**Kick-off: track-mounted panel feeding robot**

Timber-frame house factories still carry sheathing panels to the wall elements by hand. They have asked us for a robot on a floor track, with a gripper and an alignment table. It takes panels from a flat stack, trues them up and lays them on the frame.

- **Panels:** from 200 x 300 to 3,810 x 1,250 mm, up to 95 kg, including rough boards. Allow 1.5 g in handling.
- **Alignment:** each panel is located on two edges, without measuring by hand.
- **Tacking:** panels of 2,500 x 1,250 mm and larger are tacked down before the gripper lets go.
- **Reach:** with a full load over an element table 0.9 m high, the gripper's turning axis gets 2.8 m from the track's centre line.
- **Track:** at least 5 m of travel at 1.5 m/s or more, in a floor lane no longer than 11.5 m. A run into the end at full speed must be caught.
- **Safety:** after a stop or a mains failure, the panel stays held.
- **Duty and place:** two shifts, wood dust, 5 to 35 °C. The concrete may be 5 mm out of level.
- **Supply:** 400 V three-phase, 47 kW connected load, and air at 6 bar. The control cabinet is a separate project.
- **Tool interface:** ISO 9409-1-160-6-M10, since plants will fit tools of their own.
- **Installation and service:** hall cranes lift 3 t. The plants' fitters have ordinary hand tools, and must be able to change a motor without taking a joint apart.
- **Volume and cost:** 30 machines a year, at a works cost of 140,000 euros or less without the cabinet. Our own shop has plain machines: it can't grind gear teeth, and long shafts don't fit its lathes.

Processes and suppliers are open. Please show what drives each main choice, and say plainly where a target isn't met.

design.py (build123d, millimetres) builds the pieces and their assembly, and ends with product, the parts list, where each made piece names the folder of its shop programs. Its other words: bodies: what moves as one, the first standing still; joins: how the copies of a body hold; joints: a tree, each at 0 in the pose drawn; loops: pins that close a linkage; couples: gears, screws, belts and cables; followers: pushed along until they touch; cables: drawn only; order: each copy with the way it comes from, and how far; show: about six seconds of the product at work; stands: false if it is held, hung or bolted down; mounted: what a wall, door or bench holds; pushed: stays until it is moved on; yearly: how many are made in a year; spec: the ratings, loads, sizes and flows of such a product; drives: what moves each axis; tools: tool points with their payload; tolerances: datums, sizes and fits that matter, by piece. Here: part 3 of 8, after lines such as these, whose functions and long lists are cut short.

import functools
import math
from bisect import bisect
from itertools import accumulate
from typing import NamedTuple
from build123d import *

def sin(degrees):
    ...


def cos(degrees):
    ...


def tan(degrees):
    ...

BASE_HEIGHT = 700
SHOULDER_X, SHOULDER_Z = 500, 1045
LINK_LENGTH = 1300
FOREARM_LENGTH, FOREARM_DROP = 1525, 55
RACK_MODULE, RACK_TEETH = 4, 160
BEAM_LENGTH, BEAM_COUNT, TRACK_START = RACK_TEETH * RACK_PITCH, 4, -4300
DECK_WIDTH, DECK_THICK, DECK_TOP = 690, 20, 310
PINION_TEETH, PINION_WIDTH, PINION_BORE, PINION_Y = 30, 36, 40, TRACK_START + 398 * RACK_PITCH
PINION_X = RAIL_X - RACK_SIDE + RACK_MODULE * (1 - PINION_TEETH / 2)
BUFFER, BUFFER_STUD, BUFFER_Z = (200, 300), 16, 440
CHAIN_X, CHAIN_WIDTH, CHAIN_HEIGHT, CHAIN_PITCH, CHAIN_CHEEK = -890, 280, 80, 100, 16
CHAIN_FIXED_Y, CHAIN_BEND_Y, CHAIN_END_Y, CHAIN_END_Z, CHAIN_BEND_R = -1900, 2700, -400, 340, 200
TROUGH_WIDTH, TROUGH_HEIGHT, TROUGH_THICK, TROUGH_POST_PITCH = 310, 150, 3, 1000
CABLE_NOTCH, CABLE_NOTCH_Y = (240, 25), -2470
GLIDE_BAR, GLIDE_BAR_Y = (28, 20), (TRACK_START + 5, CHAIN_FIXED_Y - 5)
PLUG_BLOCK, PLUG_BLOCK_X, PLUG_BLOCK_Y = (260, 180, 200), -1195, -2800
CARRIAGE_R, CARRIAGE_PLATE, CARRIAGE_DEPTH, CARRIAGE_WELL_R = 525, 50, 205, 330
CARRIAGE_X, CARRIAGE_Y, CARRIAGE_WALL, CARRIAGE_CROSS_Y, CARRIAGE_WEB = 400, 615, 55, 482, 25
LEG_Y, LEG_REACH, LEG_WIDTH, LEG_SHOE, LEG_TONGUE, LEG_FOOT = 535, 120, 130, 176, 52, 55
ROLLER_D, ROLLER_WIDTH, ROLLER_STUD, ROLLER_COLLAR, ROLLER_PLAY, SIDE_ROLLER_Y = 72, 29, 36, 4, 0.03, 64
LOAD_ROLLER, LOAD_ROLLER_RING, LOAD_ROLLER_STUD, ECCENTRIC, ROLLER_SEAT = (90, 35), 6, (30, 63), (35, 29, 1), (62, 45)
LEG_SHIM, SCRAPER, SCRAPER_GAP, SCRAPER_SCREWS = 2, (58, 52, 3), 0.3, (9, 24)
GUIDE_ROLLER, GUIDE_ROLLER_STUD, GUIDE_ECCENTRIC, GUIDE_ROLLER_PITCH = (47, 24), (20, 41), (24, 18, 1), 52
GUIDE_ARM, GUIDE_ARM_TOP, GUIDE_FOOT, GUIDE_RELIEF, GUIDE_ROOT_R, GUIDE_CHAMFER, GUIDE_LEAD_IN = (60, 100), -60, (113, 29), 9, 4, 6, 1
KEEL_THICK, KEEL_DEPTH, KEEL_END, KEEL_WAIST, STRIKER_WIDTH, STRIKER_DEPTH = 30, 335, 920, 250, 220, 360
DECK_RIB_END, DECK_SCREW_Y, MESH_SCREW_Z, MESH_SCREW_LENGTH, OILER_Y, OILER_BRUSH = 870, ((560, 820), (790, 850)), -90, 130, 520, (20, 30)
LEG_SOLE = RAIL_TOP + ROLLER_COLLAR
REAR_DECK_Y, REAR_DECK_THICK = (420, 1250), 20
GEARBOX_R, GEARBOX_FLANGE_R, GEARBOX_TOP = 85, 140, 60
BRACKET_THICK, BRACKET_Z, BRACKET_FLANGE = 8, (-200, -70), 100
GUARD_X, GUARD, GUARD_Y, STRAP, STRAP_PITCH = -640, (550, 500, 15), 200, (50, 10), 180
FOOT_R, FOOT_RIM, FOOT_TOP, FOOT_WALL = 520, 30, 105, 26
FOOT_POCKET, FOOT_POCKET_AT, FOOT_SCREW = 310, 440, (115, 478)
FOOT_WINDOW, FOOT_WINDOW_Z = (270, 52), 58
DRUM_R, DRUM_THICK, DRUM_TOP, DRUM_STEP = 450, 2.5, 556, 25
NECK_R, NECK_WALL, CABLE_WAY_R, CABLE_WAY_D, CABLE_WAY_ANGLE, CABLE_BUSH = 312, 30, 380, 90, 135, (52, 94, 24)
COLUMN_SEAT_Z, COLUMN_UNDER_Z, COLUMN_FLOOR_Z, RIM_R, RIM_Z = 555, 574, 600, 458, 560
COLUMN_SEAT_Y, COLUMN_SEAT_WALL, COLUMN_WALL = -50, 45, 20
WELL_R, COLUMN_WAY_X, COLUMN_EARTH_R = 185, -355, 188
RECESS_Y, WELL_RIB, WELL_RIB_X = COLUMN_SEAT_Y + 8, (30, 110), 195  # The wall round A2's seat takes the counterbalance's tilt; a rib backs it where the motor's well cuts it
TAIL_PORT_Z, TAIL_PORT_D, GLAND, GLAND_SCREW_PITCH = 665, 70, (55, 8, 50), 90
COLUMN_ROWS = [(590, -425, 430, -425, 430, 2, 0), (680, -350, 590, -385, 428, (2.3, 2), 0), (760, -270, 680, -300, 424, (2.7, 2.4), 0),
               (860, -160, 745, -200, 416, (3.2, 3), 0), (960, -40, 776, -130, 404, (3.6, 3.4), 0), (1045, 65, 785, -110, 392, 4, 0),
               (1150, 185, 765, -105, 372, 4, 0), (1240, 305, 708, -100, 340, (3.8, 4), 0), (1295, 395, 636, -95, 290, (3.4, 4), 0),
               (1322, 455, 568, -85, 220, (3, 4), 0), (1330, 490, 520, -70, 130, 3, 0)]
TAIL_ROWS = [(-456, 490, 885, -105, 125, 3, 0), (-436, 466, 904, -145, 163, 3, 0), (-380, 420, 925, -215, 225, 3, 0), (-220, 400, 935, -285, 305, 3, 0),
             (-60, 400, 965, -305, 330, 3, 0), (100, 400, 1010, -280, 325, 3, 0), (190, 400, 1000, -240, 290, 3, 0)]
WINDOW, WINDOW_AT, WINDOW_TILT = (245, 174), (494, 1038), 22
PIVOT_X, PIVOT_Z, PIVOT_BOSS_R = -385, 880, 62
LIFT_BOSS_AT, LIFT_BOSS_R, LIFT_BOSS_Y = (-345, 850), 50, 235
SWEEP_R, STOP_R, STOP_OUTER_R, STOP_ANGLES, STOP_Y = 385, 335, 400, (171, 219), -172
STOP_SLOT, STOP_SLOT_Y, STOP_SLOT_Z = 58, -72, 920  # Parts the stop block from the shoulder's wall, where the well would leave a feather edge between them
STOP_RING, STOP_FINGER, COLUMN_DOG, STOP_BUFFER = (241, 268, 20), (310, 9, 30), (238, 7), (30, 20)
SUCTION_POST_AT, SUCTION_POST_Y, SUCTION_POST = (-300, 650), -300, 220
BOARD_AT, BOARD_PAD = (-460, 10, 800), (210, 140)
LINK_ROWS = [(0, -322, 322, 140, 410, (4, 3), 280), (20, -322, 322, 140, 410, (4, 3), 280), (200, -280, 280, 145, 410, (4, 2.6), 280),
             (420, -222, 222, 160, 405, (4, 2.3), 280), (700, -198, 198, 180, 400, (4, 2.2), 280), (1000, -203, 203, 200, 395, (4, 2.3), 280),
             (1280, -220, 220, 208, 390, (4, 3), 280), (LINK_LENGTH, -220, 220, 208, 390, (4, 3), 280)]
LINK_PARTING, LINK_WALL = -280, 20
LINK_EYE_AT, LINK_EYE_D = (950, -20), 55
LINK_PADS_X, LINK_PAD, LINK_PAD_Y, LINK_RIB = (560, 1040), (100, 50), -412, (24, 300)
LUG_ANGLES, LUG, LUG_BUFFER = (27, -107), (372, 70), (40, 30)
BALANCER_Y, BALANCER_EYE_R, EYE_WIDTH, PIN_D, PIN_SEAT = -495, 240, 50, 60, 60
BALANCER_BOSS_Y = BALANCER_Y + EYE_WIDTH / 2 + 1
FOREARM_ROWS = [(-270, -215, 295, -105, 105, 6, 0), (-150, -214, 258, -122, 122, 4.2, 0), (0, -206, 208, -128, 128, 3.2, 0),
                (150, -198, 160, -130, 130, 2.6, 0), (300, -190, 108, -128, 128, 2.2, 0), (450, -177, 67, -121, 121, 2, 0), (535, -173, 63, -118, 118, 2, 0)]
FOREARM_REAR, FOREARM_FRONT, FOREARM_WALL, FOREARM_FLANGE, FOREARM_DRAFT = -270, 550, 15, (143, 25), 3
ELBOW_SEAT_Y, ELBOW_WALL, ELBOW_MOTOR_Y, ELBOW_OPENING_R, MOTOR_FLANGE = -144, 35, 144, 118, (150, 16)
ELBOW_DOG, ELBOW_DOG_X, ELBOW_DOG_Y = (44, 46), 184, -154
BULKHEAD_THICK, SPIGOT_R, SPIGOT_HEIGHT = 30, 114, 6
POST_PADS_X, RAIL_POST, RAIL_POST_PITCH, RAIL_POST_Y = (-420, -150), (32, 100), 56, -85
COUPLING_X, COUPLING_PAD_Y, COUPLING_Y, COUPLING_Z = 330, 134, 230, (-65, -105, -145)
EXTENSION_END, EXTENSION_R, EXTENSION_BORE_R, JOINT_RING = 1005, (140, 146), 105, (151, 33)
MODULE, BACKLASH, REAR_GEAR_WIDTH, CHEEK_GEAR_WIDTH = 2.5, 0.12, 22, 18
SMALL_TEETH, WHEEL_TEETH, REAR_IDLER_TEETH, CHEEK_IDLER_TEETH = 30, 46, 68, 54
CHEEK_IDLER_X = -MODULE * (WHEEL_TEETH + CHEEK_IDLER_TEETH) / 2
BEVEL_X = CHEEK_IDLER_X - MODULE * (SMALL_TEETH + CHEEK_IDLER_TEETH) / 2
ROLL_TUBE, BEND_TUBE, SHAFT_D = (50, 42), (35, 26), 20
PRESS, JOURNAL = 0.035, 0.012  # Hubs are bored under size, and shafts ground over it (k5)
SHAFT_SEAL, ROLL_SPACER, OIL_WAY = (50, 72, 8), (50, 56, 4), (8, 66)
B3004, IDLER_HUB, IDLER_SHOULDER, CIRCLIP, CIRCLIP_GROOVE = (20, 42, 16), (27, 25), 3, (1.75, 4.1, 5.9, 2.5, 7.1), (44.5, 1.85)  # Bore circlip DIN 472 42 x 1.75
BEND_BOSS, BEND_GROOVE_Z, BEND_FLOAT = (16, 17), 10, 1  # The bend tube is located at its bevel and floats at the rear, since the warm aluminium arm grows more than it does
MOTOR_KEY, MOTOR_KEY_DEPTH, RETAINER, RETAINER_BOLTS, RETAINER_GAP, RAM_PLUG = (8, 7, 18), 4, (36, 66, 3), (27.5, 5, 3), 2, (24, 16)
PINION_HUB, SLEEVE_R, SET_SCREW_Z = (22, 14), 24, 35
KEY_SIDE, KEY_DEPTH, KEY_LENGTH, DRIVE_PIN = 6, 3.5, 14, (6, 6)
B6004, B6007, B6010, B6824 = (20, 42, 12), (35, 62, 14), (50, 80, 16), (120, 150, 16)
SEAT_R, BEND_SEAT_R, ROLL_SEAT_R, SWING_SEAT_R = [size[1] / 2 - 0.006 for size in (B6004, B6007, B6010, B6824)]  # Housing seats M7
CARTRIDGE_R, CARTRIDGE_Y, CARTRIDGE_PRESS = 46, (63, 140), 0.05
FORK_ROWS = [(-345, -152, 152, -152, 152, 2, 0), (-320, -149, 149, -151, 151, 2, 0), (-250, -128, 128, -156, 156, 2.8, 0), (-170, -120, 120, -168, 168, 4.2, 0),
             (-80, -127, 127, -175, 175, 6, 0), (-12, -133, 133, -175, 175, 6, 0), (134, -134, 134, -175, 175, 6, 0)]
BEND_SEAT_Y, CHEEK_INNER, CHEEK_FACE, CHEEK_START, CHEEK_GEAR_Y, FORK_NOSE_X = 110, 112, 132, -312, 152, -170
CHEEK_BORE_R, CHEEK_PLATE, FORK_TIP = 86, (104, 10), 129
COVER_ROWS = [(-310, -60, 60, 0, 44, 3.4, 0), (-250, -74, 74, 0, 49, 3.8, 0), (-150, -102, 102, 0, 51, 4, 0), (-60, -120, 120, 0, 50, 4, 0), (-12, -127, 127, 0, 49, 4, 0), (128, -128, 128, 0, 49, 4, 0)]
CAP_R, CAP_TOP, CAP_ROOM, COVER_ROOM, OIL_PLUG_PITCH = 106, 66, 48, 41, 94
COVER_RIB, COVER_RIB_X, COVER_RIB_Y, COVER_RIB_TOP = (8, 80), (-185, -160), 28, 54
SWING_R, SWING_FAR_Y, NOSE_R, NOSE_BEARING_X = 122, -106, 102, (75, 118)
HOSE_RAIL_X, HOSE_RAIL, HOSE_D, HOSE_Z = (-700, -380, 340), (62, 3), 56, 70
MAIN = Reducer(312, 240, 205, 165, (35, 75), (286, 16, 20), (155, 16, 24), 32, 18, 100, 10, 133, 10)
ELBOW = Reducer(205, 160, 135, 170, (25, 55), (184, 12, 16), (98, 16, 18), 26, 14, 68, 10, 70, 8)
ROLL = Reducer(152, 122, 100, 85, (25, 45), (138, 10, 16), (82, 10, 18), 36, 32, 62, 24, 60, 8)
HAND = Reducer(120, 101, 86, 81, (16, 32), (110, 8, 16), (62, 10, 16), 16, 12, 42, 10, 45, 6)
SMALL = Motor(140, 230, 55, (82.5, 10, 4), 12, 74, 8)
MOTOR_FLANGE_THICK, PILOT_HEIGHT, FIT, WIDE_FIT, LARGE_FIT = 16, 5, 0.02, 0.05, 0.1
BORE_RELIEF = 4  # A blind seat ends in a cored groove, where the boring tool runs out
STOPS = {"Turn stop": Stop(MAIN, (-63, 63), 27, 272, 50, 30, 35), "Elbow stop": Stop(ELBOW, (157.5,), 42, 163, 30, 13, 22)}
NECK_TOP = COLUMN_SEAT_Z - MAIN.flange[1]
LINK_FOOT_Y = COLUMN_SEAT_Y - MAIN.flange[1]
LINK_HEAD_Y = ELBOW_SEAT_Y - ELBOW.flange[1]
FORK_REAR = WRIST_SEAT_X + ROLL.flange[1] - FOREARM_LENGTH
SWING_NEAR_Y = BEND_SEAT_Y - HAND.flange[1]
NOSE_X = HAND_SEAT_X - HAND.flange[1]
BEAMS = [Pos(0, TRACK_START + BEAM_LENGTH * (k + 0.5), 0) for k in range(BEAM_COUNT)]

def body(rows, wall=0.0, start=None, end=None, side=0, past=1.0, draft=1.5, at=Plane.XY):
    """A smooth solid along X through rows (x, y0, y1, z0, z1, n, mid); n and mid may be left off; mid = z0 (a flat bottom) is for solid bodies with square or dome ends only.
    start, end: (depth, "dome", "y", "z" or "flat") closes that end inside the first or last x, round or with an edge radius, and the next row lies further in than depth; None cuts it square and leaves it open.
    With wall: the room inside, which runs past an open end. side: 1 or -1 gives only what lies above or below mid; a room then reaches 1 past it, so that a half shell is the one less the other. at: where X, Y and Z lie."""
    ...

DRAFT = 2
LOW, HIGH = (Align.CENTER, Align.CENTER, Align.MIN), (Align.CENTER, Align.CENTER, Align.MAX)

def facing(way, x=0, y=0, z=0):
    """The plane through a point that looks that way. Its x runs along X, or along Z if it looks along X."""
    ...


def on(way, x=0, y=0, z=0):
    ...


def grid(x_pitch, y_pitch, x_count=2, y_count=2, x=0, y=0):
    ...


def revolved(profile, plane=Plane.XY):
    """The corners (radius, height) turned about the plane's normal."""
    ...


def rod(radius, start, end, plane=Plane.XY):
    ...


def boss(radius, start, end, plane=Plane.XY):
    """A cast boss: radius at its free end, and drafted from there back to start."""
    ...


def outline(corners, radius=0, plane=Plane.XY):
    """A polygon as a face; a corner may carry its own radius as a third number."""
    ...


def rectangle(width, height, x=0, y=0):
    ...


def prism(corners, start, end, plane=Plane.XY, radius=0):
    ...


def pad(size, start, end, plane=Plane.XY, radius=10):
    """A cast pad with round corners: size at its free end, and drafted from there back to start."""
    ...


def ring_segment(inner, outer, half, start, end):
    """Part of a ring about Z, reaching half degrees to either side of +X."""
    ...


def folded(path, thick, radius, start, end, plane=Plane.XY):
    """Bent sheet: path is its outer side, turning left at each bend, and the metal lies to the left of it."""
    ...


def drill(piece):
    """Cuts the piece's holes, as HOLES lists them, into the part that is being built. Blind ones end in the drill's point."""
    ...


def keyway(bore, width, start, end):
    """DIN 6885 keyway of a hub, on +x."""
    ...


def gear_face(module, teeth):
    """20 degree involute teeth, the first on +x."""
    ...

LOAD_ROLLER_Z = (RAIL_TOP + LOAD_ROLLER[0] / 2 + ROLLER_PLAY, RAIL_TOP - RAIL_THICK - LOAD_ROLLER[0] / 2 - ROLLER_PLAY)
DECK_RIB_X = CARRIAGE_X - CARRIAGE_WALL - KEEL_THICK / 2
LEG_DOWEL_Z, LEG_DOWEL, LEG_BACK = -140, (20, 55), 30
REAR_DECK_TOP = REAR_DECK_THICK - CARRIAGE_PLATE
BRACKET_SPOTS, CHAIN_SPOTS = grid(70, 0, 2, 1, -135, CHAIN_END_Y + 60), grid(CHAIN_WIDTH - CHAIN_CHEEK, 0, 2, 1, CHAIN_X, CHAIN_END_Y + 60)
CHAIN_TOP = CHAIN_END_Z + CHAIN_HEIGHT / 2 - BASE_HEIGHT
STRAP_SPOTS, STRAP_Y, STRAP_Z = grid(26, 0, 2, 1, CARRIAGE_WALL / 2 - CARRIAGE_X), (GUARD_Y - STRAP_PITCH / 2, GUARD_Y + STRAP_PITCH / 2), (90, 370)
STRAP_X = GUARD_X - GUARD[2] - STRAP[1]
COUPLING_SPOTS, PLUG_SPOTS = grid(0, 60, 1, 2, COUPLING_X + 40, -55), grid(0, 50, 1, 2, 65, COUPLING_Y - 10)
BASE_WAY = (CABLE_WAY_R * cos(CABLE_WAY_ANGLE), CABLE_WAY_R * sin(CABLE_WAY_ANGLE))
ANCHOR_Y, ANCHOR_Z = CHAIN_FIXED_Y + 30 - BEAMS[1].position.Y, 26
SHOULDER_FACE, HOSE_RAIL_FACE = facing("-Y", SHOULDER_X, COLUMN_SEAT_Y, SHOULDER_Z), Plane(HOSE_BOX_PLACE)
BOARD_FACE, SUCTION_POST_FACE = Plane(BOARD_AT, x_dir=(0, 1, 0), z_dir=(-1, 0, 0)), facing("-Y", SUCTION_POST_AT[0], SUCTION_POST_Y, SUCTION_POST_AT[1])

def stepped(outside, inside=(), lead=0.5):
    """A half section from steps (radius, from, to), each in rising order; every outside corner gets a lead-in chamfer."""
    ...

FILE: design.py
def make_chain_trough():
    half = TROUGH_WIDTH / 2
    with BuildPart() as part:
        add(folded([(-half, TROUGH_HEIGHT), (-half, 0), (half, 0), (half, TROUGH_HEIGHT)], TROUGH_THICK, TROUGH_THICK, -BEAM_LENGTH / 2, BEAM_LENGTH / 2, Plane.XZ))
        with BuildSketch(Plane.YZ):
            with Locations((0, 45 + TROUGH_HEIGHT / 2)):
                Rectangle(BEAM_LENGTH, TROUGH_HEIGHT)
                with GridLocations(TROUGH_POST_PITCH, 1, 2, 1):
                    Rectangle(120, TROUGH_HEIGHT, mode=Mode.SUBTRACT)
            with Locations((CABLE_NOTCH_Y - BEAMS[0].position.Y, CABLE_NOTCH[1] + TROUGH_HEIGHT / 2)):
                Rectangle(CABLE_NOTCH[0], TROUGH_HEIGHT)
        extrude(amount=TROUGH_WIDTH, both=True, mode=Mode.SUBTRACT)
        drill("Chain trough")
    return part.part


GLIDE_MIDDLE = BEAMS[0].position.Y
GLIDE_THREADS = [((TROUGH_WIDTH / 2 - TROUGH_THICK, y, ANCHOR_Z), (TROUGH_WIDTH / 2 - TROUGH_THICK - 20, y, ANCHOR_Z)) for _, y in grid(0, TROUGH_POST_PITCH, 1, 2)]


def make_glide_bar(side):
    """Carries the upper run behind the chain's fixed end, level with the lower run; the cables leave between its feet."""
    (width, height), (start, end) = GLIDE_BAR, [y - GLIDE_MIDDLE for y in GLIDE_BAR_Y]
    wall, top = TROUGH_WIDTH / 2 - TROUGH_THICK, TROUGH_THICK + CHAIN_HEIGHT
    foot = [(wall - width, TROUGH_THICK), (wall - 4, TROUGH_THICK), (wall, TROUGH_THICK + 4), (wall, top), (wall - width, top)]
    with BuildPart() as part:
        add(prism(rectangle(width, end - start, wall - width / 2, (start + end) / 2), top - height, top))
        add([prism(foot, -y - 20, 20 - y, Plane.XZ) for y in (start + 20, *[k * TROUGH_POST_PITCH / 2 for k in (-1, 0, 1, 2)], end - 20)])
        add([rod(4, floor[0], wall, facing("+X", 0, *floor[1:])) for _, floor in GLIDE_THREADS], mode=Mode.SUBTRACT)
        if side < 0:
            mirror(about=Plane.YZ, mode=Mode.REPLACE)
    return part.part


def chain(line):
    """Energy chain along the points (y, z) of its pins: two rows of cheeks, and a pair of crossbars in each link."""
    pins = [Vector(p) for p in line]
    ways = [(pins[min(k + 1, len(pins) - 1)] - pins[max(k - 1, 0)]).normalized() for k in range(len(pins))]
    edge = lambda side: [tuple(p + Vector(-w.Y, w.X) * (side * CHAIN_HEIGHT / 2))[:2] for p, w in zip(pins, ways)]
    bars = []
    for a, b in zip(pins, pins[1:]):
        along = (b - a).normalized()
        across = Vector(-along.Y, along.X)
        bars += [prism([tuple((a + b) / 2 + along * u + across * v)[:2] for u, v in rectangle(30, 8, 0, side * (CHAIN_HEIGHT / 2 - 7))], 8 - CHAIN_WIDTH / 2, CHAIN_WIDTH / 2 - 8, Plane.YZ) for side in (-1, 1)]
    return [prism(edge(1) + edge(-1)[::-1], x, x + CHAIN_CHEEK, Plane.YZ) for x in (-CHAIN_WIDTH / 2, CHAIN_WIDTH / 2 - CHAIN_CHEEK)] + bars


LOWER_RUN_Z = TROUGH_THICK + CHAIN_HEIGHT / 2
BEND_Z = LOWER_RUN_Z + CHAIN_HEIGHT + 1 + CHAIN_BEND_R
SAG_LENGTH = 1600


def upper_run_z(y):
    """The upper run sags from the top of the bend to the height of the bracket."""
    return CHAIN_END_Z + (BEND_Z + CHAIN_BEND_R - CHAIN_END_Z) * (1 + cos(180 * min((CHAIN_BEND_Y - y) / SAG_LENGTH, 1))) / 2


def make_lower_chain():
    with BuildPart() as part:
        add(chain([(y, LOWER_RUN_Z) for y in range(CHAIN_FIXED_Y, CHAIN_BEND_Y + 2 * CHAIN_PITCH, CHAIN_PITCH)]))
        for way in ("+X", "-X"):
            add(rod(14, CHAIN_WIDTH / 2 - 4, TROUGH_WIDTH / 2 - TROUGH_THICK, facing(way, 0, CHAIN_FIXED_Y + 30, ANCHOR_Z)))
            add(rod(4, CHAIN_WIDTH / 2 - 10, TROUGH_WIDTH / 2, facing(way, 0, CHAIN_FIXED_Y + 30, ANCHOR_Z)), mode=Mode.SUBTRACT)
    return part.part


def make_upper_chain():
    # The upper run and the bend ride with the carriage as one, and glide on the lower run
    run = [(y, upper_run_z(y)) for y in range(CHAIN_END_Y, CHAIN_BEND_Y, CHAIN_PITCH)]
    bend = [(CHAIN_BEND_Y + CHAIN_BEND_R * sin(a), BEND_Z + CHAIN_BEND_R * cos(a)) for a in range(0, 181, 30)]
    with BuildPart() as part:
        add(chain(run + bend + [(CHAIN_BEND_Y - CHAIN_PITCH, BEND_Z - CHAIN_BEND_R)]))
        add([rod(4, -20, 0, facing("+Z", x - CHAIN_X, y, CHAIN_TOP + BASE_HEIGHT)) for x, y in CHAIN_SPOTS], mode=Mode.SUBTRACT)
    return part.part


def make_plug_block():
    """Two stacked rows of heavy-duty connector hoods, where the cabinet's cables end."""
    width, length, height = PLUG_BLOCK
    with BuildPart() as part:
        Box(width, 20, height, align=LOW)
        add([prism(rectangle(width / 2 - 14, height / 2 - 16, x, z), -length / 2, length / 2, Plane.XZ, 12) for x, z in grid(width / 2, height / 2, y=height / 2)])
    return part.part


def make_buffer(size, thread, stud):
    with BuildPart() as part:
        Cylinder(size[0] / 2, size[1], align=LOW)
        fillet(part.edges().sort_by(Axis.Z)[-1], size[0] / 8)
        Cylinder(thread / 2, stud, align=HIGH)
    return part.part


def make_anchor(d, plate):
    # A wedge anchor with its washer and nut, drawn from the floor up
    flats, _, nut = HEXAGONS[d]
    with BuildPart() as part:
        add([rod(d / 2, -plate, nut + 8), rod(0.62 * flats, 0, 3)])
        with BuildSketch(Plane.XY.offset(3)):
            RegularPolygon(flats / 2, 6, major_radius=False)
        extrude(amount=nut)
    return part.part


def make_flat_screw(d, length, head, height):
    with BuildPart() as part:
        add([rod(d / 2, -length, 0), rod(head / 2, 0, height)])
        with BuildSketch(Plane.XY.offset(height)):
            RegularPolygon(d / 4, 6, major_radius=False)
        extrude(amount=-height, mode=Mode.SUBTRACT)
    return part.part


LUG_THICK, LUG_BARREL = 1.5, (4, 12, 26)


def make_earth_lug():
    """Its barrel points to +x."""
    r, start, end = LUG_BARREL
    with BuildPart() as part:
        add([rod(8, 0, LUG_THICK), prism(rectangle(start + 4, 2 * r - 1, start / 2 + 2), 0, LUG_THICK), rod(r, start, end, facing("+X", z=r + 0.5))])
        add(rod(4.2, 0, LUG_THICK), mode=Mode.SUBTRACT)
    return part.part


# ---- Carriage, a weldment
def make_carriage_plate():
    with BuildPart() as part:
        with BuildSketch():
            Circle(CARRIAGE_R)
            Circle(CARRIAGE_WELL_R, mode=Mode.SUBTRACT)
        extrude(amount=-CARRIAGE_PLATE)
        drill("Carriage plate")
    return part.part


def make_carriage_beam():
    """Both beams have the holes for deck, chain and guard, which may go on either side. The legs' threads and dowel holes go through, and take a guide arm from inside."""
    with BuildPart() as part:
        with Locations((CARRIAGE_WALL / 2 - CARRIAGE_X, 0, -CARRIAGE_DEPTH)):
            Box(CARRIAGE_WALL, 2 * CARRIAGE_Y, CARRIAGE_DEPTH - CARRIAGE_PLATE, align=LOW)
        drill("Carriage beam")
    return part.part


def make_carriage_web():
    with BuildPart() as part:
        with Locations((0, CARRIAGE_CROSS_Y - CARRIAGE_WEB / 2, -CARRIAGE_DEPTH)):
            Box(2 * (CARRIAGE_X - CARRIAGE_WALL), CARRIAGE_WEB, CARRIAGE_DEPTH - CARRIAGE_PLATE, align=LOW)
    return part.part


def make_carriage_rib():
    top, bottom = -CARRIAGE_PLATE, BUFFER_Z + BUFFER[0] / 2 + 15 - BASE_HEIGHT
    with BuildPart() as part:
        add(prism([(CARRIAGE_CROSS_Y, top), (CARRIAGE_CROSS_Y, bottom), (CARRIAGE_CROSS_Y + 12, bottom), (CARRIAGE_R - 4, top)], -CARRIAGE_WEB / 2, CARRIAGE_WEB / 2, Plane.YZ))
    return part.part


def make_keel():
    """Runs under the rear web from striker to striker, and carries the rear deck"""
    top, front, inner = -CARRIAGE_PLATE, CARRIAGE_WEB - CARRIAGE_CROSS_Y, CARRIAGE_WELL_R + 10
    corners = [(front, -KEEL_DEPTH), (KEEL_END, -KEEL_DEPTH), (KEEL_END, top), (CARRIAGE_CROSS_Y + 1, top), (CARRIAGE_CROSS_Y + 1, -CARRIAGE_DEPTH), (-front - 1, -CARRIAGE_DEPTH), (-front - 1, top),
               (inner, top), (KEEL_WAIST, -CARRIAGE_DEPTH, 60), (-KEEL_WAIST, -CARRIAGE_DEPTH, 60), (-inner, top), (front, top)]
    with BuildPart() as part:
        add(prism(corners, -KEEL_THICK / 2, KEEL_THICK / 2, Plane.YZ))
        drill("Keel")
    return part.part


def make_striker(top):
    """Meets a buffer"""
    with BuildPart() as part:
        add(prism(rectangle(STRIKER_WIDTH, STRIKER_DEPTH + top, 0, (top - STRIKER_DEPTH) / 2), 0, CARRIAGE_WEB, Plane.XZ, 4))
    return part.part


def make_front_striker():
    return make_striker(-CARRIAGE_DEPTH)


def make_rear_striker():
    return make_striker(BUFFER_Z + STRIKER_WIDTH / 2 - BASE_HEIGHT)


def make_deck_rib():
    """With the keel, it holds the deck on both sides of the gearbox"""
    top = -CARRIAGE_PLATE
    with BuildPart() as part:
        add(prism([(CARRIAGE_CROSS_Y, top), (CARRIAGE_CROSS_Y, -CARRIAGE_DEPTH), (PINION_Y, -CARRIAGE_DEPTH), (DECK_RIB_END, top - 60), (DECK_RIB_END, top)], -KEEL_THICK / 2, KEEL_THICK / 2, Plane.YZ.offset(DECK_RIB_X)))
        drill("Deck rib")
    return part.part


# ---- Castings. Each has an outside and an inside; with stock they give the foundry its pattern and core.
def make_cast(piece, outside, inside):
    # Bosses and pads meet the skin without the foundry's small fillets
    with BuildPart() as part:
        add(outside)
        add(inside, mode=Mode.SUBTRACT)
        drill(piece)
    return part.part


def leg_outside(stock=0):
    """A pocketed limb from the carriage's side, a shoe for the top and side rollers, and a tongue for the counter roller."""
    top, knee, tip = -CARRIAGE_PLATE - 5, -CARRIAGE_DEPTH, LOAD_ROLLER_Z[1] - ROLLER_SEAT[0] / 2 - 6
    shoe = LEG_SOLE + 58

    def block(width, low, high, reach, radius=12):
        return pad((high - low, width), -stock, reach, facing("+X", 0, 0, (low + high) / 2), radius)

    with BuildPart() as part:
        add(block(LEG_WIDTH, shoe - 20, top - 5, LEG_REACH))
        add(prism([(LEG_BACK + 6, top + 5), (LEG_BACK + 6, top - 5), (LEG_REACH - 2, knee), (LEG_REACH - 2, knee - 25), (LEG_FOOT - 4, shoe + 2), (LEG_FOOT - 4, tip), (150, tip), (150, top + 5)],
                  -LEG_SHOE, LEG_SHOE, Plane.XZ), mode=Mode.SUBTRACT)
        add([block(LEG_SHOE, LEG_SOLE - 1, shoe, LEG_FOOT, 6), block(LEG_TONGUE - 4, LOAD_ROLLER_Z[1], LEG_SOLE + 20, LEG_FOOT - 2),
             block(LEG_TONGUE, tip, 2 * LOAD_ROLLER_Z[1] - tip, LEG_FOOT, 20)])
        add([pad((height, LEG_WIDTH - 26), -LEG_REACH, -LEG_BACK, facing("-X", 0, 0, z), 16) for height, z in ((112, -138), (62, -246))], mode=Mode.SUBTRACT)
    return part.part


def make_carriage_leg():
    """The four legs are alike; only the guide rail's two get side rollers."""
    with BuildPart() as part:
        add(leg_outside())
        add([rod(ROLLER_SEAT[0] / 2, ROLLER_SEAT[1], LEG_REACH, facing("+X", z=z)) for z in LOAD_ROLLER_Z], mode=Mode.SUBTRACT)
        drill("Carriage leg")
    return part.part


def make_roller():
    # The tyre turns on needles round its stud; the two are drawn as one, and ride with the carriage
    with BuildPart() as part:
        add(revolved(stepped([(12, -ROLLER_STUD, 0), (22, 0, ROLLER_COLLAR), (ROLLER_D / 2, ROLLER_COLLAR, ROLLER_COLLAR + ROLLER_WIDTH)], lead=0.4)))
        with BuildSketch(Plane.XY.offset(ROLLER_COLLAR + ROLLER_WIDTH)):
            RegularPolygon(7, 6, major_radius=False)
        extrude(amount=-10, mode=Mode.SUBTRACT)
    return part.part


def make_eccentric_roller(tyre, shank, eccentric, ring, key):
    # About its eccentric collar, which is turned until the tyre bears, and locked by the nut; drawn as one piece with the tyre
    (d, width), (stud, length), (collar, depth, throw), (ring_d, ring_height) = tyre, shank, eccentric, ring
    top, axis = ring_height + width, facing("+Z", 0, throw)
    with BuildPart() as part:
        add([revolved(stepped([(stud / 2, -length, 0), (ring_d / 2, 0, ring_height), (d / 2, ring_height, top)], lead=1), axis), rod(collar / 2 - FIT / 2, -depth, 0)])
        with BuildSketch(Plane((0, throw, -length))):
            RegularPolygon(key / 2, 6, major_radius=False)
        extrude(amount=10, mode=Mode.SUBTRACT)
    return part.part


def make_load_roller():
    return make_eccentric_roller(LOAD_ROLLER, LOAD_ROLLER_STUD, ECCENTRIC, (52, LOAD_ROLLER_RING), 14)


def make_guide_roller():
    return make_eccentric_roller(GUIDE_ROLLER, GUIDE_ROLLER_STUD, GUIDE_ECCENTRIC, (34, ROLLER_COLLAR), 10)


def make_guide_arm():
    """Hangs inside the beam, opposite a leg, and holds two eccentric rollers to the guide rail's inner face. Its heel clears the rail's screws, and its chamfers the web's weld"""
    (thick, width), (reach, foot), heel = GUIDE_ARM, GUIDE_FOOT, LEG_SOLE + GUIDE_RELIEF
    corners = [(0, heel), (thick, heel, GUIDE_ROOT_R), (thick, LEG_SOLE), (reach, LEG_SOLE), (reach, LEG_SOLE + foot), (thick, LEG_SOLE + foot, GUIDE_ROOT_R), (thick, GUIDE_ARM_TOP), (0, GUIDE_ARM_TOP)]
    with BuildPart() as part:
        add(prism(corners, -width / 2, width / 2, Plane.XZ))
        chamfer(part.faces().sort_by(Axis.X)[0].edges().filter_by(Axis.Z), GUIDE_CHAMFER)
        drill("Guide arm")
        back, sole = [part.faces().sort_by(axis)[0].edges().filter_by(GeomType.CIRCLE) for axis in (Axis.X, Axis.Z)]
        chamfer([back.sort_by(SortBy.RADIUS)[-1], *sole], GUIDE_LEAD_IN)
    return part.part


def make_leg_shim():
    """Makes up the weldment's width, so that the load rollers run fully on their rail"""
    with BuildPart() as part:
        add(prism(rectangle(CARRIAGE_DEPTH - CARRIAGE_PLATE - 25, LEG_WIDTH - 6, LEG_DOWEL_Z), -LEG_SHIM, 0, facing("+X"), 6))
        drill("Leg shim")
    return part.part


def make_rail_scraper():
    length, height, thick = SCRAPER
    with BuildPart() as part:
        add(prism(rectangle(length, height, SCRAPER_SCREWS[0] - length / 2), 0, thick, radius=2))
        drill("Rail scraper")
    return part.part

def make_rack_oiler():
    """A lubricator's cartridge, and its stem with a brush on the rack"""
    (d, height), bottom = OILER_BRUSH, DECK_TOP + 5 - BASE_HEIGHT - REAR_DECK_TOP
    with BuildPart() as part:
        add(revolved([(0, bottom), (d / 2, bottom), (d / 2, bottom + height), (6, bottom + height), (6, -REAR_DECK_THICK), (12, -REAR_DECK_THICK), (12, 0), (18, 0), (18, 15), (30, 35), (30, 110), (0, 110)]))
    return part.part


def make_rear_deck():
    with BuildPart() as part:
        with BuildSketch(facing("+Z", z=REAR_DECK_TOP)):
            with Locations((0, sum(REAR_DECK_Y) / 2)):
                RectangleRounded(2 * CARRIAGE_X, REAR_DECK_Y[1] - REAR_DECK_Y[0], 12)
            Circle(CARRIAGE_R + 8, mode=Mode.SUBTRACT)
            with Locations((PINION_X, PINION_Y)):
                Circle(GEARBOX_R + 2, mode=Mode.SUBTRACT)
        extrude(amount=-REAR_DECK_THICK)
        drill("Rear deck")
    return part.part


def make_chain_bracket():
    t, y, x, (low, high) = BRACKET_THICK, CHAIN_END_Y, -CARRIAGE_X, BRACKET_Z
    outer, inner, bend = CHAIN_X - CHAIN_WIDTH / 2 - 12, CHAIN_X + CHAIN_WIDTH / 2 + 12, 2.5 * t
    with BuildPart() as part:
        add(prism([(outer, CHAIN_TOP + bend), (inner, CHAIN_TOP + bend), (inner, CHAIN_TOP + 45), (-600, low), (x - bend, low), (x - bend, high), (-480, high), (-560, -150), (-877, -150), (outer, -215)], -y - t, -y, Plane.XZ))
        add(folded([(y, CHAIN_TOP + 40), (y, CHAIN_TOP), (y + BRACKET_FLANGE, CHAIN_TOP)], t, bend - t, outer, inner, Plane.YZ))
        add(folded([(x - 40, y), (x, y), (x, y + BRACKET_FLANGE)], t, bend - t, low, high))
        drill("Chain bracket")
    return part.part


def make_bracket_rib():
    """Takes the chain's push and pull along the track"""
    x, y, relief = -CARRIAGE_X - BRACKET_THICK, CHAIN_END_Y + BRACKET_THICK, 14
    with BuildPart() as part:
        add(prism([(x, CHAIN_END_Y + BRACKET_FLANGE), (CHAIN_X, y + 12), (CHAIN_X, y), (x - relief, y), (x, y + relief)], BRACKET_Z[0], BRACKET_Z[0] + BRACKET_THICK))
    return part.part


def make_guard_strap():
    under = -CARRIAGE_DEPTH - STRAP[1]
    with BuildPart() as part:
        add(folded([(STRAP_X, STRAP_Z[1] + 60), (STRAP_X, under), (CARRIAGE_WALL - CARRIAGE_X, under)], STRAP[1], 1.5 * STRAP[1], -STRAP[0] / 2, STRAP[0] / 2, Plane.XZ))
        drill("Guard strap")
    return part.part


def make_guard_board():
    with BuildPart() as part:
        add(prism(rectangle(GUARD[0], GUARD[1], GUARD_Y, GUARD[1] / 2 + 10), GUARD_X - GUARD[2], GUARD_X, Plane.YZ, 10))
        drill("Guard board")
    return part.part


def foot_pockets():
    """Room for the foot screws, two in each."""
    planes = [Plane(Rot(0, 0, angle) * on("+X", FOOT_R + 20, 0, FOOT_RIM + 31)) for angle in range(0, 360, 90)]
    return [prism(rectangle(62, FOOT_POCKET), FOOT_POCKET_AT - FOOT_R - 20, 0, plane, 8) for plane in planes]


def base_outside(stock=0, pockets=True):
    step, seat = DRUM_R - DRUM_THICK, FOOT_TOP + DRUM_STEP
    with BuildPart() as part:
        add(revolved([(0, -stock), (FOOT_R + 1 + stock / 20, -stock), (FOOT_R, FOOT_RIM - 8), (FOOT_R - 8, FOOT_RIM), (DRUM_R + 14, FOOT_TOP - 8), (DRUM_R + 6, FOOT_TOP), (step, FOOT_TOP), (step, seat),
                      (NECK_R + 25, seat), (NECK_R + 12, seat + 14), (NECK_R, NECK_TOP + stock), (0, NECK_TOP + stock)]))
        if pockets:
            add(foot_pockets(), mode=Mode.SUBTRACT)
    return part.part


def base_inside(stock=0):
    roof, neck, seat = FOOT_TOP + DRUM_STEP - FOOT_WALL, NECK_R - NECK_WALL, MAIN.body_r + LARGE_FIT - stock
    with BuildPart() as part:
        add(revolved([(0, -40), (FOOT_POCKET_AT - 22, -40), (FOOT_POCKET_AT - 22, roof - 12), (FOOT_POCKET_AT - 34, roof), (neck + 22, roof), (neck + 10, roof + 14), (neck, NECK_TOP - 100),
                      (seat, NECK_TOP - 100 + neck - seat), (seat, NECK_TOP + 40), (0, NECK_TOP + 40)]))
        for angle in range(45, 360, 90):
            window = Plane(Rot(0, 0, angle) * facing("+X", 0, 0, FOOT_WINDOW_Z).location)
            add(prism(rectangle(FOOT_WINDOW[1], FOOT_WINDOW[0]), 350, FOOT_R + 10, window, 18))
        add(rod(CABLE_WAY_D / 2, FOOT_WINDOW_Z, FOOT_TOP + DRUM_STEP + 10, facing("+Z", *BASE_WAY)))
    return part.part


def make_base():
    return make_cast("Base", base_outside(), base_inside())


DRUM_ARC = 179.6


def make_drum_half():
    with BuildPart() as part:
        with BuildSketch(Plane.XZ.rotated((0, 0, 90 - DRUM_ARC / 2))):
            with Locations((DRUM_R - DRUM_THICK, FOOT_TOP)):
                Rectangle(DRUM_THICK, DRUM_TOP - FOOT_TOP, align=Align.MIN)
        revolve(axis=Axis.Z, revolution_arc=DRUM_ARC)
        drill("Drum half")
    return part.part


UPRIGHT = Plane(x_dir=(0, 0, 1), z_dir=(0, 1, 0), origin=(0, 0, 0))
LYING = Plane(x_dir=(1, 0, 0), z_dir=(0, 1, 0), origin=(0, 0, 0))


def lying(rows):
    """Rows (x, bottom, top, far side, near side, ...) for a body whose parting is a plane across Y."""
    return [(x, -top, -bottom, *rest) for x, bottom, top, *rest in rows]


def shoulder(y):
    return facing("-Y", SHOULDER_X, y, SHOULDER_Z)


def window(grow, start, end):
    plane = facing("+Y", WINDOW_AT[0], start, WINDOW_AT[1]) * Rot(0, 0, -WINDOW_TILT)
    return Solid.extrude(Face(Wire([Edge.make_ellipse(WINDOW[0] + grow, WINDOW[1] + grow)])).moved(plane), Vector(0, end - start, 0))


@functools.cache
def column_skin():
    """The sweep from the turntable up to the shoulder, and the tail behind it."""
    tail = body(lying(TAIL_ROWS), at=LYING).split(facing("+Z", z=COLUMN_ROWS[0][0] + 2))
    return body(COLUMN_ROWS, at=UPRIGHT).fuse(tail)


def column_outside(stock=0):
    with BuildPart() as part:
        add(column_skin())
        sector, height = outline([(0, 0), *[(600 * cos(a), 600 * sin(a)) for a in STOP_ANGLES]]).outer_wire(), COLUMN_SEAT_Y - STOP_Y
        wider = Pos(-12 * cos(sum(STOP_ANGLES) / 2), -12 * sin(sum(STOP_ANGLES) / 2), COLUMN_SEAT_Y)
        stop = Solid.make_loft([sector.moved(shoulder(COLUMN_SEAT_Y).location * place) for place in (wider, Pos(0, 0, height))], ruled=True)
        add(Solid.make_cone(SWEEP_R, SWEEP_R + 16, 450, shoulder(RECESS_Y)), mode=Mode.SUBTRACT)
        add(stop.cut(Solid.make_cone(STOP_R - 7, STOP_R + 2, 250, shoulder(0))) & boss(STOP_OUTER_R, 0, -STOP_Y, shoulder(0)))
        add(boss(MAIN.carrier_r + 8, -20, stock, shoulder(COLUMN_SEAT_Y)))
        add(revolved([(0, COLUMN_SEAT_Z - stock), (MAIN.carrier_r + 8 - stock, COLUMN_SEAT_Z - stock), (MAIN.carrier_r + 28, COLUMN_UNDER_Z), (RIM_R - 30, COLUMN_UNDER_Z), (RIM_R - 20, RIM_Z), (RIM_R, RIM_Z),
                      (RIM_R, RIM_Z + 18), (RIM_R - 16, COLUMN_FLOOR_Z - 4), (0, COLUMN_FLOOR_Z - 4)]))
        add(boss(PIVOT_BOSS_R - 8, 0, stock - BALANCER_BOSS_Y, facing("-Y", PIVOT_X, 0, PIVOT_Z)))
        add(boss(LIFT_BOSS_R, 30, LIFT_BOSS_Y, facing("+Y", LIFT_BOSS_AT[0], 0, LIFT_BOSS_AT[1])))
        add([pad(BOARD_PAD, -40, 0, BOARD_FACE, 14), boss(24, SUCTION_POST_Y + 30, 0, SUCTION_POST_FACE)])
        add(ring_segment(COLUMN_DOG[0], STOP_RING[1], COLUMN_DOG[1], COLUMN_SEAT_Z, COLUMN_UNDER_Z + 2))
    return part.part


def column_inside(stock=0):
    with BuildPart() as part:
        add(body(COLUMN_ROWS[:-2], COLUMN_WALL, past=0, at=UPRIGHT))
        add(body(lying(TAIL_ROWS[1:]), COLUMN_WALL, past=0, at=LYING))
        add([prism(rectangle(2000, 2000), 0, COLUMN_FLOOR_Z), rod(SWEEP_R + 28, 28, 500, shoulder(COLUMN_SEAT_Y + 56)), rod(MAIN.carrier_r, 0, 100, shoulder(COLUMN_SEAT_Y + COLUMN_SEAT_WALL)),
             rod(PIVOT_BOSS_R, 60, 500, facing("-Y", PIVOT_X, 0, PIVOT_Z)), prism(rectangle(*WELL_RIB, WELL_RIB_X, RECESS_Y + WELL_RIB[1] / 2), 0, COLUMN_ROWS[-1][0])], mode=Mode.SUBTRACT)
        add([rod(WELL_R, COLUMN_FLOOR_Z, 1240), rod(PIN_D / 2 + 2, 0, -BALANCER_BOSS_Y - PIN_SEAT - 65, facing("-Y", PIVOT_X, 0, PIVOT_Z))])
        add(window(0, 150, 470))
        with BuildSketch(facing("+X", SHOULDER_X - STOP_OUTER_R, STOP_SLOT_Y, SHOULDER_Z)):
            SlotCenterToCenter(2 * (SHOULDER_Z - STOP_SLOT_Z), STOP_SLOT)
        extrude(amount=2 * (STOP_OUTER_R - STOP_R))
        add([rod(MAIN.pilot_r + FIT - stock, COLUMN_SEAT_Z - 45, COLUMN_FLOOR_Z + 10), rod(MAIN.pilot_r + FIT - stock, -COLUMN_SEAT_WALL - 10, 45, shoulder(COLUMN_SEAT_Y))])
        add(rod(CABLE_WAY_D / 2, COLUMN_SEAT_Z - 45, COLUMN_FLOOR_Z + 30, facing("+Z", COLUMN_WAY_X)))
        add(rod(TAIL_PORT_D / 2, 380, 500, facing("-X", z=TAIL_PORT_Z)))
        add(rod(27, 120, LIFT_BOSS_Y + 30, facing("+Y", LIFT_BOSS_AT[0], 0, LIFT_BOSS_AT[1])))
    return part.part


def pin_seat(x, z, stock=0):
    face, floor = facing("-Y", x, BALANCER_BOSS_Y, z), -PIN_SEAT - 2
    return rod(PIN_D / 2 - stock, floor, 10 + stock, face).fuse(rod(PIN_D / 2 + 1, floor, floor + BORE_RELIEF, face))


def make_column():
    return make_cast("Column", column_outside(), [column_inside(), pin_seat(PIVOT_X, PIVOT_Z)])


LINK_HUBS = ((0, LINK_FOOT_Y, MAIN), (LINK_LENGTH, LINK_HEAD_Y, ELBOW))


def link_skin(wall=0):
    """The waisted beam between the axes, and round each axis a hub of the same section."""
    beam = body(LINK_ROWS, wall, past=0, at=Plane.XZ)
    ends = zip(beam.faces().filter_by(Axis.X).sort_by(Axis.X), (Keep.TOP, Keep.BOTTOM), LINK_HUBS)
    return beam.fuse(*[Solid.revolve(face.split(Plane.XY, keep), 180, Axis((x, 0, 0), (0, -1, 0))) for face, keep, (x, *_) in ends])


def link_outside(stock=0):
    with BuildPart() as part:
        add(link_skin())
        for x, y, reducer in LINK_HUBS:
            add(boss(reducer.flange_r, LINK_PARTING + 8, y + stock, facing("+Y", x)))
        for angle in LUG_ANGLES:
            add(pad([side - 2 * stock * tan(DRAFT) for side in (90, LUG[1])], LINK_PARTING, LINK_FOOT_Y + stock, Plane(Rot(0, -angle, 0) * on("+Y", LUG[0] - 45)), 6))
        add(boss(PIVOT_BOSS_R - 8, 8 - LINK_PARTING, stock - BALANCER_BOSS_Y, facing("-Y", 0, 0, BALANCER_EYE_R)))
        add(boss(LINK_EYE_D / 2 + 10, LINK_PARTING + 8, -188, facing("+Y", LINK_EYE_AT[0], 0, LINK_EYE_AT[1])))
        add([pad(LINK_PAD, 60 - LINK_PARTING, -LINK_PAD_Y, facing("-Y", x)) for x in LINK_PADS_X])
    return part.part


def link_inside(stock=0):
    with BuildPart() as part:
        add(link_skin(LINK_WALL))
        add([rod(reducer.flange_r + 12, y - 52, 0, facing("+Y", x)) for x, y, reducer in LINK_HUBS], mode=Mode.SUBTRACT)
        eye, (rib, start) = facing("-Y", 0, 0, BALANCER_EYE_R), LINK_RIB
        add([rod(PIVOT_BOSS_R - 12, start + 56, 500, eye), prism(rectangle(420, rib, -50), start, 500, eye), prism(rectangle(rib, 260), start, 500, eye)], mode=Mode.SUBTRACT)
        add([rod(reducer.body_r + LARGE_FIT - stock, y - 80, y + 50, facing("+Y", x)) for x, y, reducer in LINK_HUBS])
        add(rod(LINK_EYE_D / 2 - 4, LINK_PARTING, -140, facing("+Y", LINK_EYE_AT[0], 0, LINK_EYE_AT[1])))
    return part.part


def make_link_arm():
    return make_cast("Link arm", link_outside(), [link_inside(), pin_seat(0, BALANCER_EYE_R)])


def make_stop(piece):
    stop = STOPS[piece]
    with BuildPart() as part:
        add(ring_segment(stop.inner_r, stop.reducer.flange_r, stop.half, 0, stop.thick))
        drill(piece)
    return part.part


def make_turn_stop():
    return make_stop("Turn stop")


def make_elbow_stop():
    return make_stop("Elbow stop")


def make_stop_ring():
    """Lies on the flange of A1's reducer, captive under the column. The column's dog drags its finger on to a buffer, so that A1 stops at 187 degrees either way"""
    inner, outer, thick = STOP_RING
    return make_ring(2 * inner, 2 * outer, thick)


def make_stop_finger():
    outer, half, thick = STOP_FINGER
    with BuildPart() as part:
        add(ring_segment(STOP_RING[0] + 4, outer, half, 0, thick))
    return part.part


ROLL_AXIS = facing("+X", 0, 0, -FOREARM_DROP)
POST_PAD_TOP = -HOSE_RAIL[1] - RAIL_POST[1]


def forearm_outside(stock=0):
    with BuildPart() as part:
        add(body(lying(FOREARM_ROWS), draft=FOREARM_DRAFT, at=LYING))
        if stock:
            extrude(part.faces().sort_by(Axis.X)[0], stock)
        add(rod(FOREARM_FLANGE[0], FOREARM_FRONT - FOREARM_FLANGE[1], FOREARM_FRONT + stock, ROLL_AXIS))
        add([boss(ELBOW.carrier_r + 8, 20, stock - ELBOW_SEAT_Y, facing("-Y")), boss(MOTOR_FLANGE[0], 20, stock + ELBOW_MOTOR_Y, facing("+Y"))])
        add(pad(ELBOW_DOG, 60, -ELBOW_DOG_Y, facing("-Y", ELBOW_DOG_X), 4))
        add(pad((60, 100), 20, COUPLING_PAD_Y, facing("+Y", COUPLING_SPOTS[0][0], 0, -FOREARM_DROP)))
        for x in POST_PADS_X:
            add(prism(rectangle(94, 38, x, RAIL_POST_Y), POST_PAD_TOP - 100, POST_PAD_TOP, HOSE_RAIL_FACE, 10))
    return part.part


def forearm_inside(stock=0):
    with BuildPart() as part:
        add(body(lying(FOREARM_ROWS), FOREARM_WALL, draft=FOREARM_DRAFT, at=LYING))
        add([rod(400, FOREARM_REAR - 10, FOREARM_REAR + BULKHEAD_THICK, facing("+X")), rod(ELBOW.carrier_r - 10, -ELBOW_SEAT_Y - ELBOW_WALL, 200, facing("-Y")),
             rod(MOTOR_FLANGE[0], ELBOW_MOTOR_Y - 32, 200, facing("+Y")), rod(65, 98, 200, facing("-Y", ELBOW_DOG_X))], mode=Mode.SUBTRACT)
        add(rod(ELBOW.carrier_bolts[0] + 18, 60, -ELBOW_SEAT_Y - ELBOW_WALL, facing("-Y")))
        add([rod(ELBOW.pilot_r + FIT - stock, 80, 45 - ELBOW_SEAT_Y, facing("-Y")), rod(ELBOW_OPENING_R - stock, 60, ELBOW_MOTOR_Y + 45, facing("+Y"))])
        add([rod(EXTENSION_BORE_R - 7, FOREARM_FRONT - 40, FOREARM_FRONT + 50, ROLL_AXIS), rod(SHAFT_SEAL[1] / 2 - stock, FOREARM_REAR - 45, FOREARM_REAR + BULKHEAD_THICK + 10, ROLL_AXIS)])
    return part.part


def make_forearm():
    seats = [rod(SPIGOT_R, FOREARM_FRONT - SPIGOT_HEIGHT, FOREARM_FRONT, ROLL_AXIS), rod(ROLL_SEAT_R, FOREARM_REAR, FOREARM_REAR + B6010[2], ROLL_AXIS)]
    return make_cast("Forearm", forearm_outside(), [forearm_inside(), *seats])


def fork_outside(stock=0):
    with BuildPart() as part:
        add(body(lying(FORK_ROWS), end=(FORK_ROWS[-1][0], "z"), at=LYING))
        add(rod(300, stock - FORK_REAR, 400, facing("-X")), mode=Mode.SUBTRACT)
        add([prism(rectangle(500, 400, CHEEK_START + 250), CHEEK_FACE + stock, 300, facing(way)) for way in ("+Y", "-Y")], mode=Mode.SUBTRACT)
    return part.part


def fork_inside(stock=0):
    """The gap for the swing body, whose wedge lets it swing to 120 degrees, and the room for the bevel gears."""
    gap = [(FORK_NOSE_X, 60, 40), (FORK_NOSE_X - 88, 160), (160, 160), (160, -160), (FORK_NOSE_X - 88, -160), (FORK_NOSE_X, -60, 40)]
    floor = FORK_REAR + ROLL.length - ROLL.flange[1] + 2
    room = [(floor - 5, 92), (floor - 5, -92), (-240, -92, 20), (FORK_NOSE_X - 12, -42, 20), (FORK_NOSE_X - 12, 42, 20), (-240, 92, 20)]
    with BuildPart() as part:
        add([prism(gap, -CHEEK_INNER, CHEEK_INNER, Plane.XZ), rod(CHEEK_BORE_R - stock, -CHEEK_FACE - 35, CHEEK_FACE + 35, Plane.XZ)])
        add([prism(room, -70, 70, Plane.XZ), rod(ROLL.body_r + WIDE_FIT - stock, FORK_REAR - 45, floor, facing("+X")), rod(CARTRIDGE_R - stock, -CHEEK_FACE - 35, CHEEK_FACE + 35, facing("-Y", BEVEL_X))])
        add(rod(ROLL.body_r + 1, floor - BORE_RELIEF, floor, facing("+X")))
    return part.part


def make_fork():
    return make_cast("Fork", fork_outside(), fork_inside())


def cover_outside(stock=2):
    """A teardrop over the cheek's gears, with a round cap on the axis; as cast, with stock on its joint face."""
    rows = [(*row[:3], -row[4], row[4], row[5], -stock) for row in COVER_ROWS]
    cap = [(0, 25), (CAP_R + 1, 25), (CAP_R, CAP_TOP - 10)]
    with BuildPart() as part:
        add(body(rows, start=(50, "z"), end=(COVER_ROWS[-1][0], "z"), side=1))
        with BuildSketch(Plane.YZ):
            with BuildLine():
                Polyline((0, CAP_TOP), *cap)
                TangentArc((0, CAP_TOP), cap[-1], tangent=(1, 0))
            make_face()
        revolve(axis=Axis.Z)
        add([pad(COVER_RIB, COVER_ROOM - 6, COVER_RIB_TOP, facing("+Z", x, COVER_RIB_Y), 3) for x in COVER_RIB_X])
    return part.part


def cover_inside(start=-4):
    rooms = ((0, CHEEK_PLATE[0] + 2, 22), (0, CAP_R - 14, CAP_ROOM), (CHEEK_IDLER_X, 73, COVER_ROOM), (BEVEL_X, CARTRIDGE_R + 4, 10), (BEVEL_X, 42, COVER_ROOM - 2))
    return [boss(r, start, depth, facing("+Z", x)) for x, r, depth in rooms]


def make_cheek_cover():
    return make_cast("Cheek cover", cover_outside(), [*cover_inside(), rod(400, -5, 0)])


def swing_outside(stock=0):
    with BuildPart() as part:
        add(revolved([(0, 30), (NOSE_R, 30), (NOSE_R, 150), (SWING_R - 1, 205), (SWING_R - 1, NOSE_X + stock), (0, NOSE_X + stock)], facing("+X")))
        add(rod(SWING_R + 8, SWING_NEAR_Y - 2, 200, facing("+Y")), mode=Mode.SUBTRACT)
        add(revolved([(0, SWING_FAR_Y - stock), (SWING_R, SWING_FAR_Y - stock), (SWING_R + 3, 0), (SWING_R, SWING_NEAR_Y + stock), (0, SWING_NEAR_Y + stock)], facing("+Y")))
    return part.part


def swing_inside(stock=0):
    seat, deep, floor = HAND.body_r + WIDE_FIT - stock, HAND.length - HAND.flange[1] + 2, NOSE_BEARING_X[1] - RETAINER_GAP
    with BuildPart() as part:
        add(rod(HAND.body_r + 4, SWING_FAR_Y + 24, SWING_NEAR_Y - deep + 12, facing("+Y")))
        add(rod(SEAT_R + 13, NOSE_BEARING_X[0] - 4, 200, facing("+X")), mode=Mode.SUBTRACT)
        add([rod(seat, SWING_NEAR_Y - deep, SWING_NEAR_Y + 45, facing("+Y")), rod(B6824[1] / 2 - 5, SWING_FAR_Y - 40, SWING_NEAR_Y, facing("+Y"))])
        add([rod(seat, NOSE_X - deep, NOSE_X + 45, facing("+X")), revolved([(0, floor), (70, floor), (82, 130), (82, NOSE_X), (0, NOSE_X)], facing("+X")), rod(B6004[1] / 2 - 1 - stock, 0, NOSE_X, facing("+X"))])
    return part.part


def make_swing_body():
    seats = [rod(SWING_SEAT_R, SWING_FAR_Y, SWING_FAR_Y + B6824[2], facing("+Y")), rod(SEAT_R, *NOSE_BEARING_X, facing("+X"))]
    return make_cast("Swing body", swing_outside(), [swing_inside(), *seats])


# ---- Gearing of the wrist and the track
class Gear(NamedTuple):
    teeth: int
    width: float
    bore: float
    key: float = 0
    module: float = MODULE
    hub: float = 0

    @property
    def ground(self):
        """The bore as ground. A wheel with a hub slides on and has a set screw, so that its motor's bearings aren't pressed; the others are pressed on."""
        return self.bore + FIT if self.hub else self.bore - PRESS if self.key else self.bore

    @property
    def top(self):
        return self.width if self.key else IDLER_HUB[1]

    @property
    def profile(self):
        """The turned blank; an idler has a shoulder for its bearing, and a nave for the circlip."""
        bore = [(self.ground / 2, -self.hub, self.top)] if self.key else [(self.bore / 2 - 2, 0, IDLER_SHOULDER), (self.bore / 2, IDLER_SHOULDER, self.top)]
        return stepped([(PINION_HUB[0], -self.hub, 0)] * bool(self.hub) + [(self.module * (self.teeth / 2 + 1), 0, self.width)] + [(IDLER_HUB[0], self.width, self.top)] * (not self.key), bore)


GROOVE_Z = IDLER_SHOULDER + B3004[2]
# The wrist's wheels run at up to 20 m/s, in oil. No machine here grinds teeth: their flanks go to a gear shop after hardening, for grade 5
GEARS = {"Track pinion": Gear(PINION_TEETH, PINION_WIDTH, PINION_BORE, 12, RACK_MODULE), "Motor pinion": Gear(SMALL_TEETH, REAR_GEAR_WIDTH, 2 * SMALL.shaft_r, SMALL.key, hub=PINION_HUB[1]),
         "Roll wheel": Gear(WHEEL_TEETH, REAR_GEAR_WIDTH, ROLL_TUBE[0], KEY_SIDE), "Bend wheel": Gear(WHEEL_TEETH, REAR_GEAR_WIDTH - BEND_FLOAT, BEND_TUBE[0], KEY_SIDE),
         "Turn wheel": Gear(SMALL_TEETH, REAR_GEAR_WIDTH, SHAFT_D, KEY_SIDE), "Rear idler": Gear(REAR_IDLER_TEETH, REAR_GEAR_WIDTH, 2 * SEAT_R),
         "Cheek pinion": Gear(SMALL_TEETH, CHEEK_GEAR_WIDTH, SHAFT_D, KEY_SIDE), "Cheek idler": Gear(CHEEK_IDLER_TEETH, CHEEK_GEAR_WIDTH, 2 * SEAT_R),
         "Cheek wheel": Gear(WHEEL_TEETH, CHEEK_GEAR_WIDTH, SHAFT_D, KEY_SIDE)}


def make_gear(piece):
    gear = GEARS[piece]
    with BuildPart() as part:
        extrude(gear_face(gear.module, gear.teeth), gear.width)
        if gear.hub:
            add(revolved(stepped([(PINION_HUB[0], -gear.hub, 1)])))
            drill(piece)
        if not gear.key:
            add(revolved(stepped([(IDLER_HUB[0], gear.width - 1, gear.top)])))
        add(revolved([(0, -gear.hub), *[p for p in gear.profile if p[0] < gear.bore / 2 + 1][::-1], (0, gear.top)]), mode=Mode.SUBTRACT)
        add(keyway(gear.bore, gear.key, -gear.hub, gear.width) if gear.key else rod(CIRCLIP_GROOVE[0] / 2, GROOVE_Z, GROOVE_Z + CIRCLIP_GROOVE[1]), mode=Mode.SUBTRACT)
    return part.part


def make_circlip(size, groove):
    thick, back, lug, hole, gap = size
    outer = groove[0] / 2
    with BuildPart() as part:
        with BuildSketch():
            Circle(outer)
            with Locations((0, -0.2 * back)):
                Circle(outer - 0.8 * back, mode=Mode.SUBTRACT)
            with Locations(grid(gap + 2 * hole, 0, 2, 1, y=lug / 2 + 0.8 - outer)):
                Circle(lug / 2)
                Circle(hole / 2, mode=Mode.SUBTRACT)
            Circle(outer, mode=Mode.INTERSECT)
            Rectangle(gap, outer, align=(Align.CENTER, Align.MAX), mode=Mode.SUBTRACT)
        extrude(amount=thick)
    return part.part


def make_shaft_seal():
    """The air side lies on z = 0."""
    r, outer, width = SHAFT_SEAL[0] / 2, SHAFT_SEAL[1] / 2, SHAFT_SEAL[2]
    with BuildPart() as part:
        add(revolved([(r + 2, 0), (outer - 0.8, 0), (outer, 0.8), (outer, width), (outer - 3, width), (outer - 3, 2.2), (r + 3, 2.2), (r + 3, width - 0.4), (r + 2, width - 0.4), (r, 0.72 * width), (r + 1.6, 2.2)]))
    return part.part
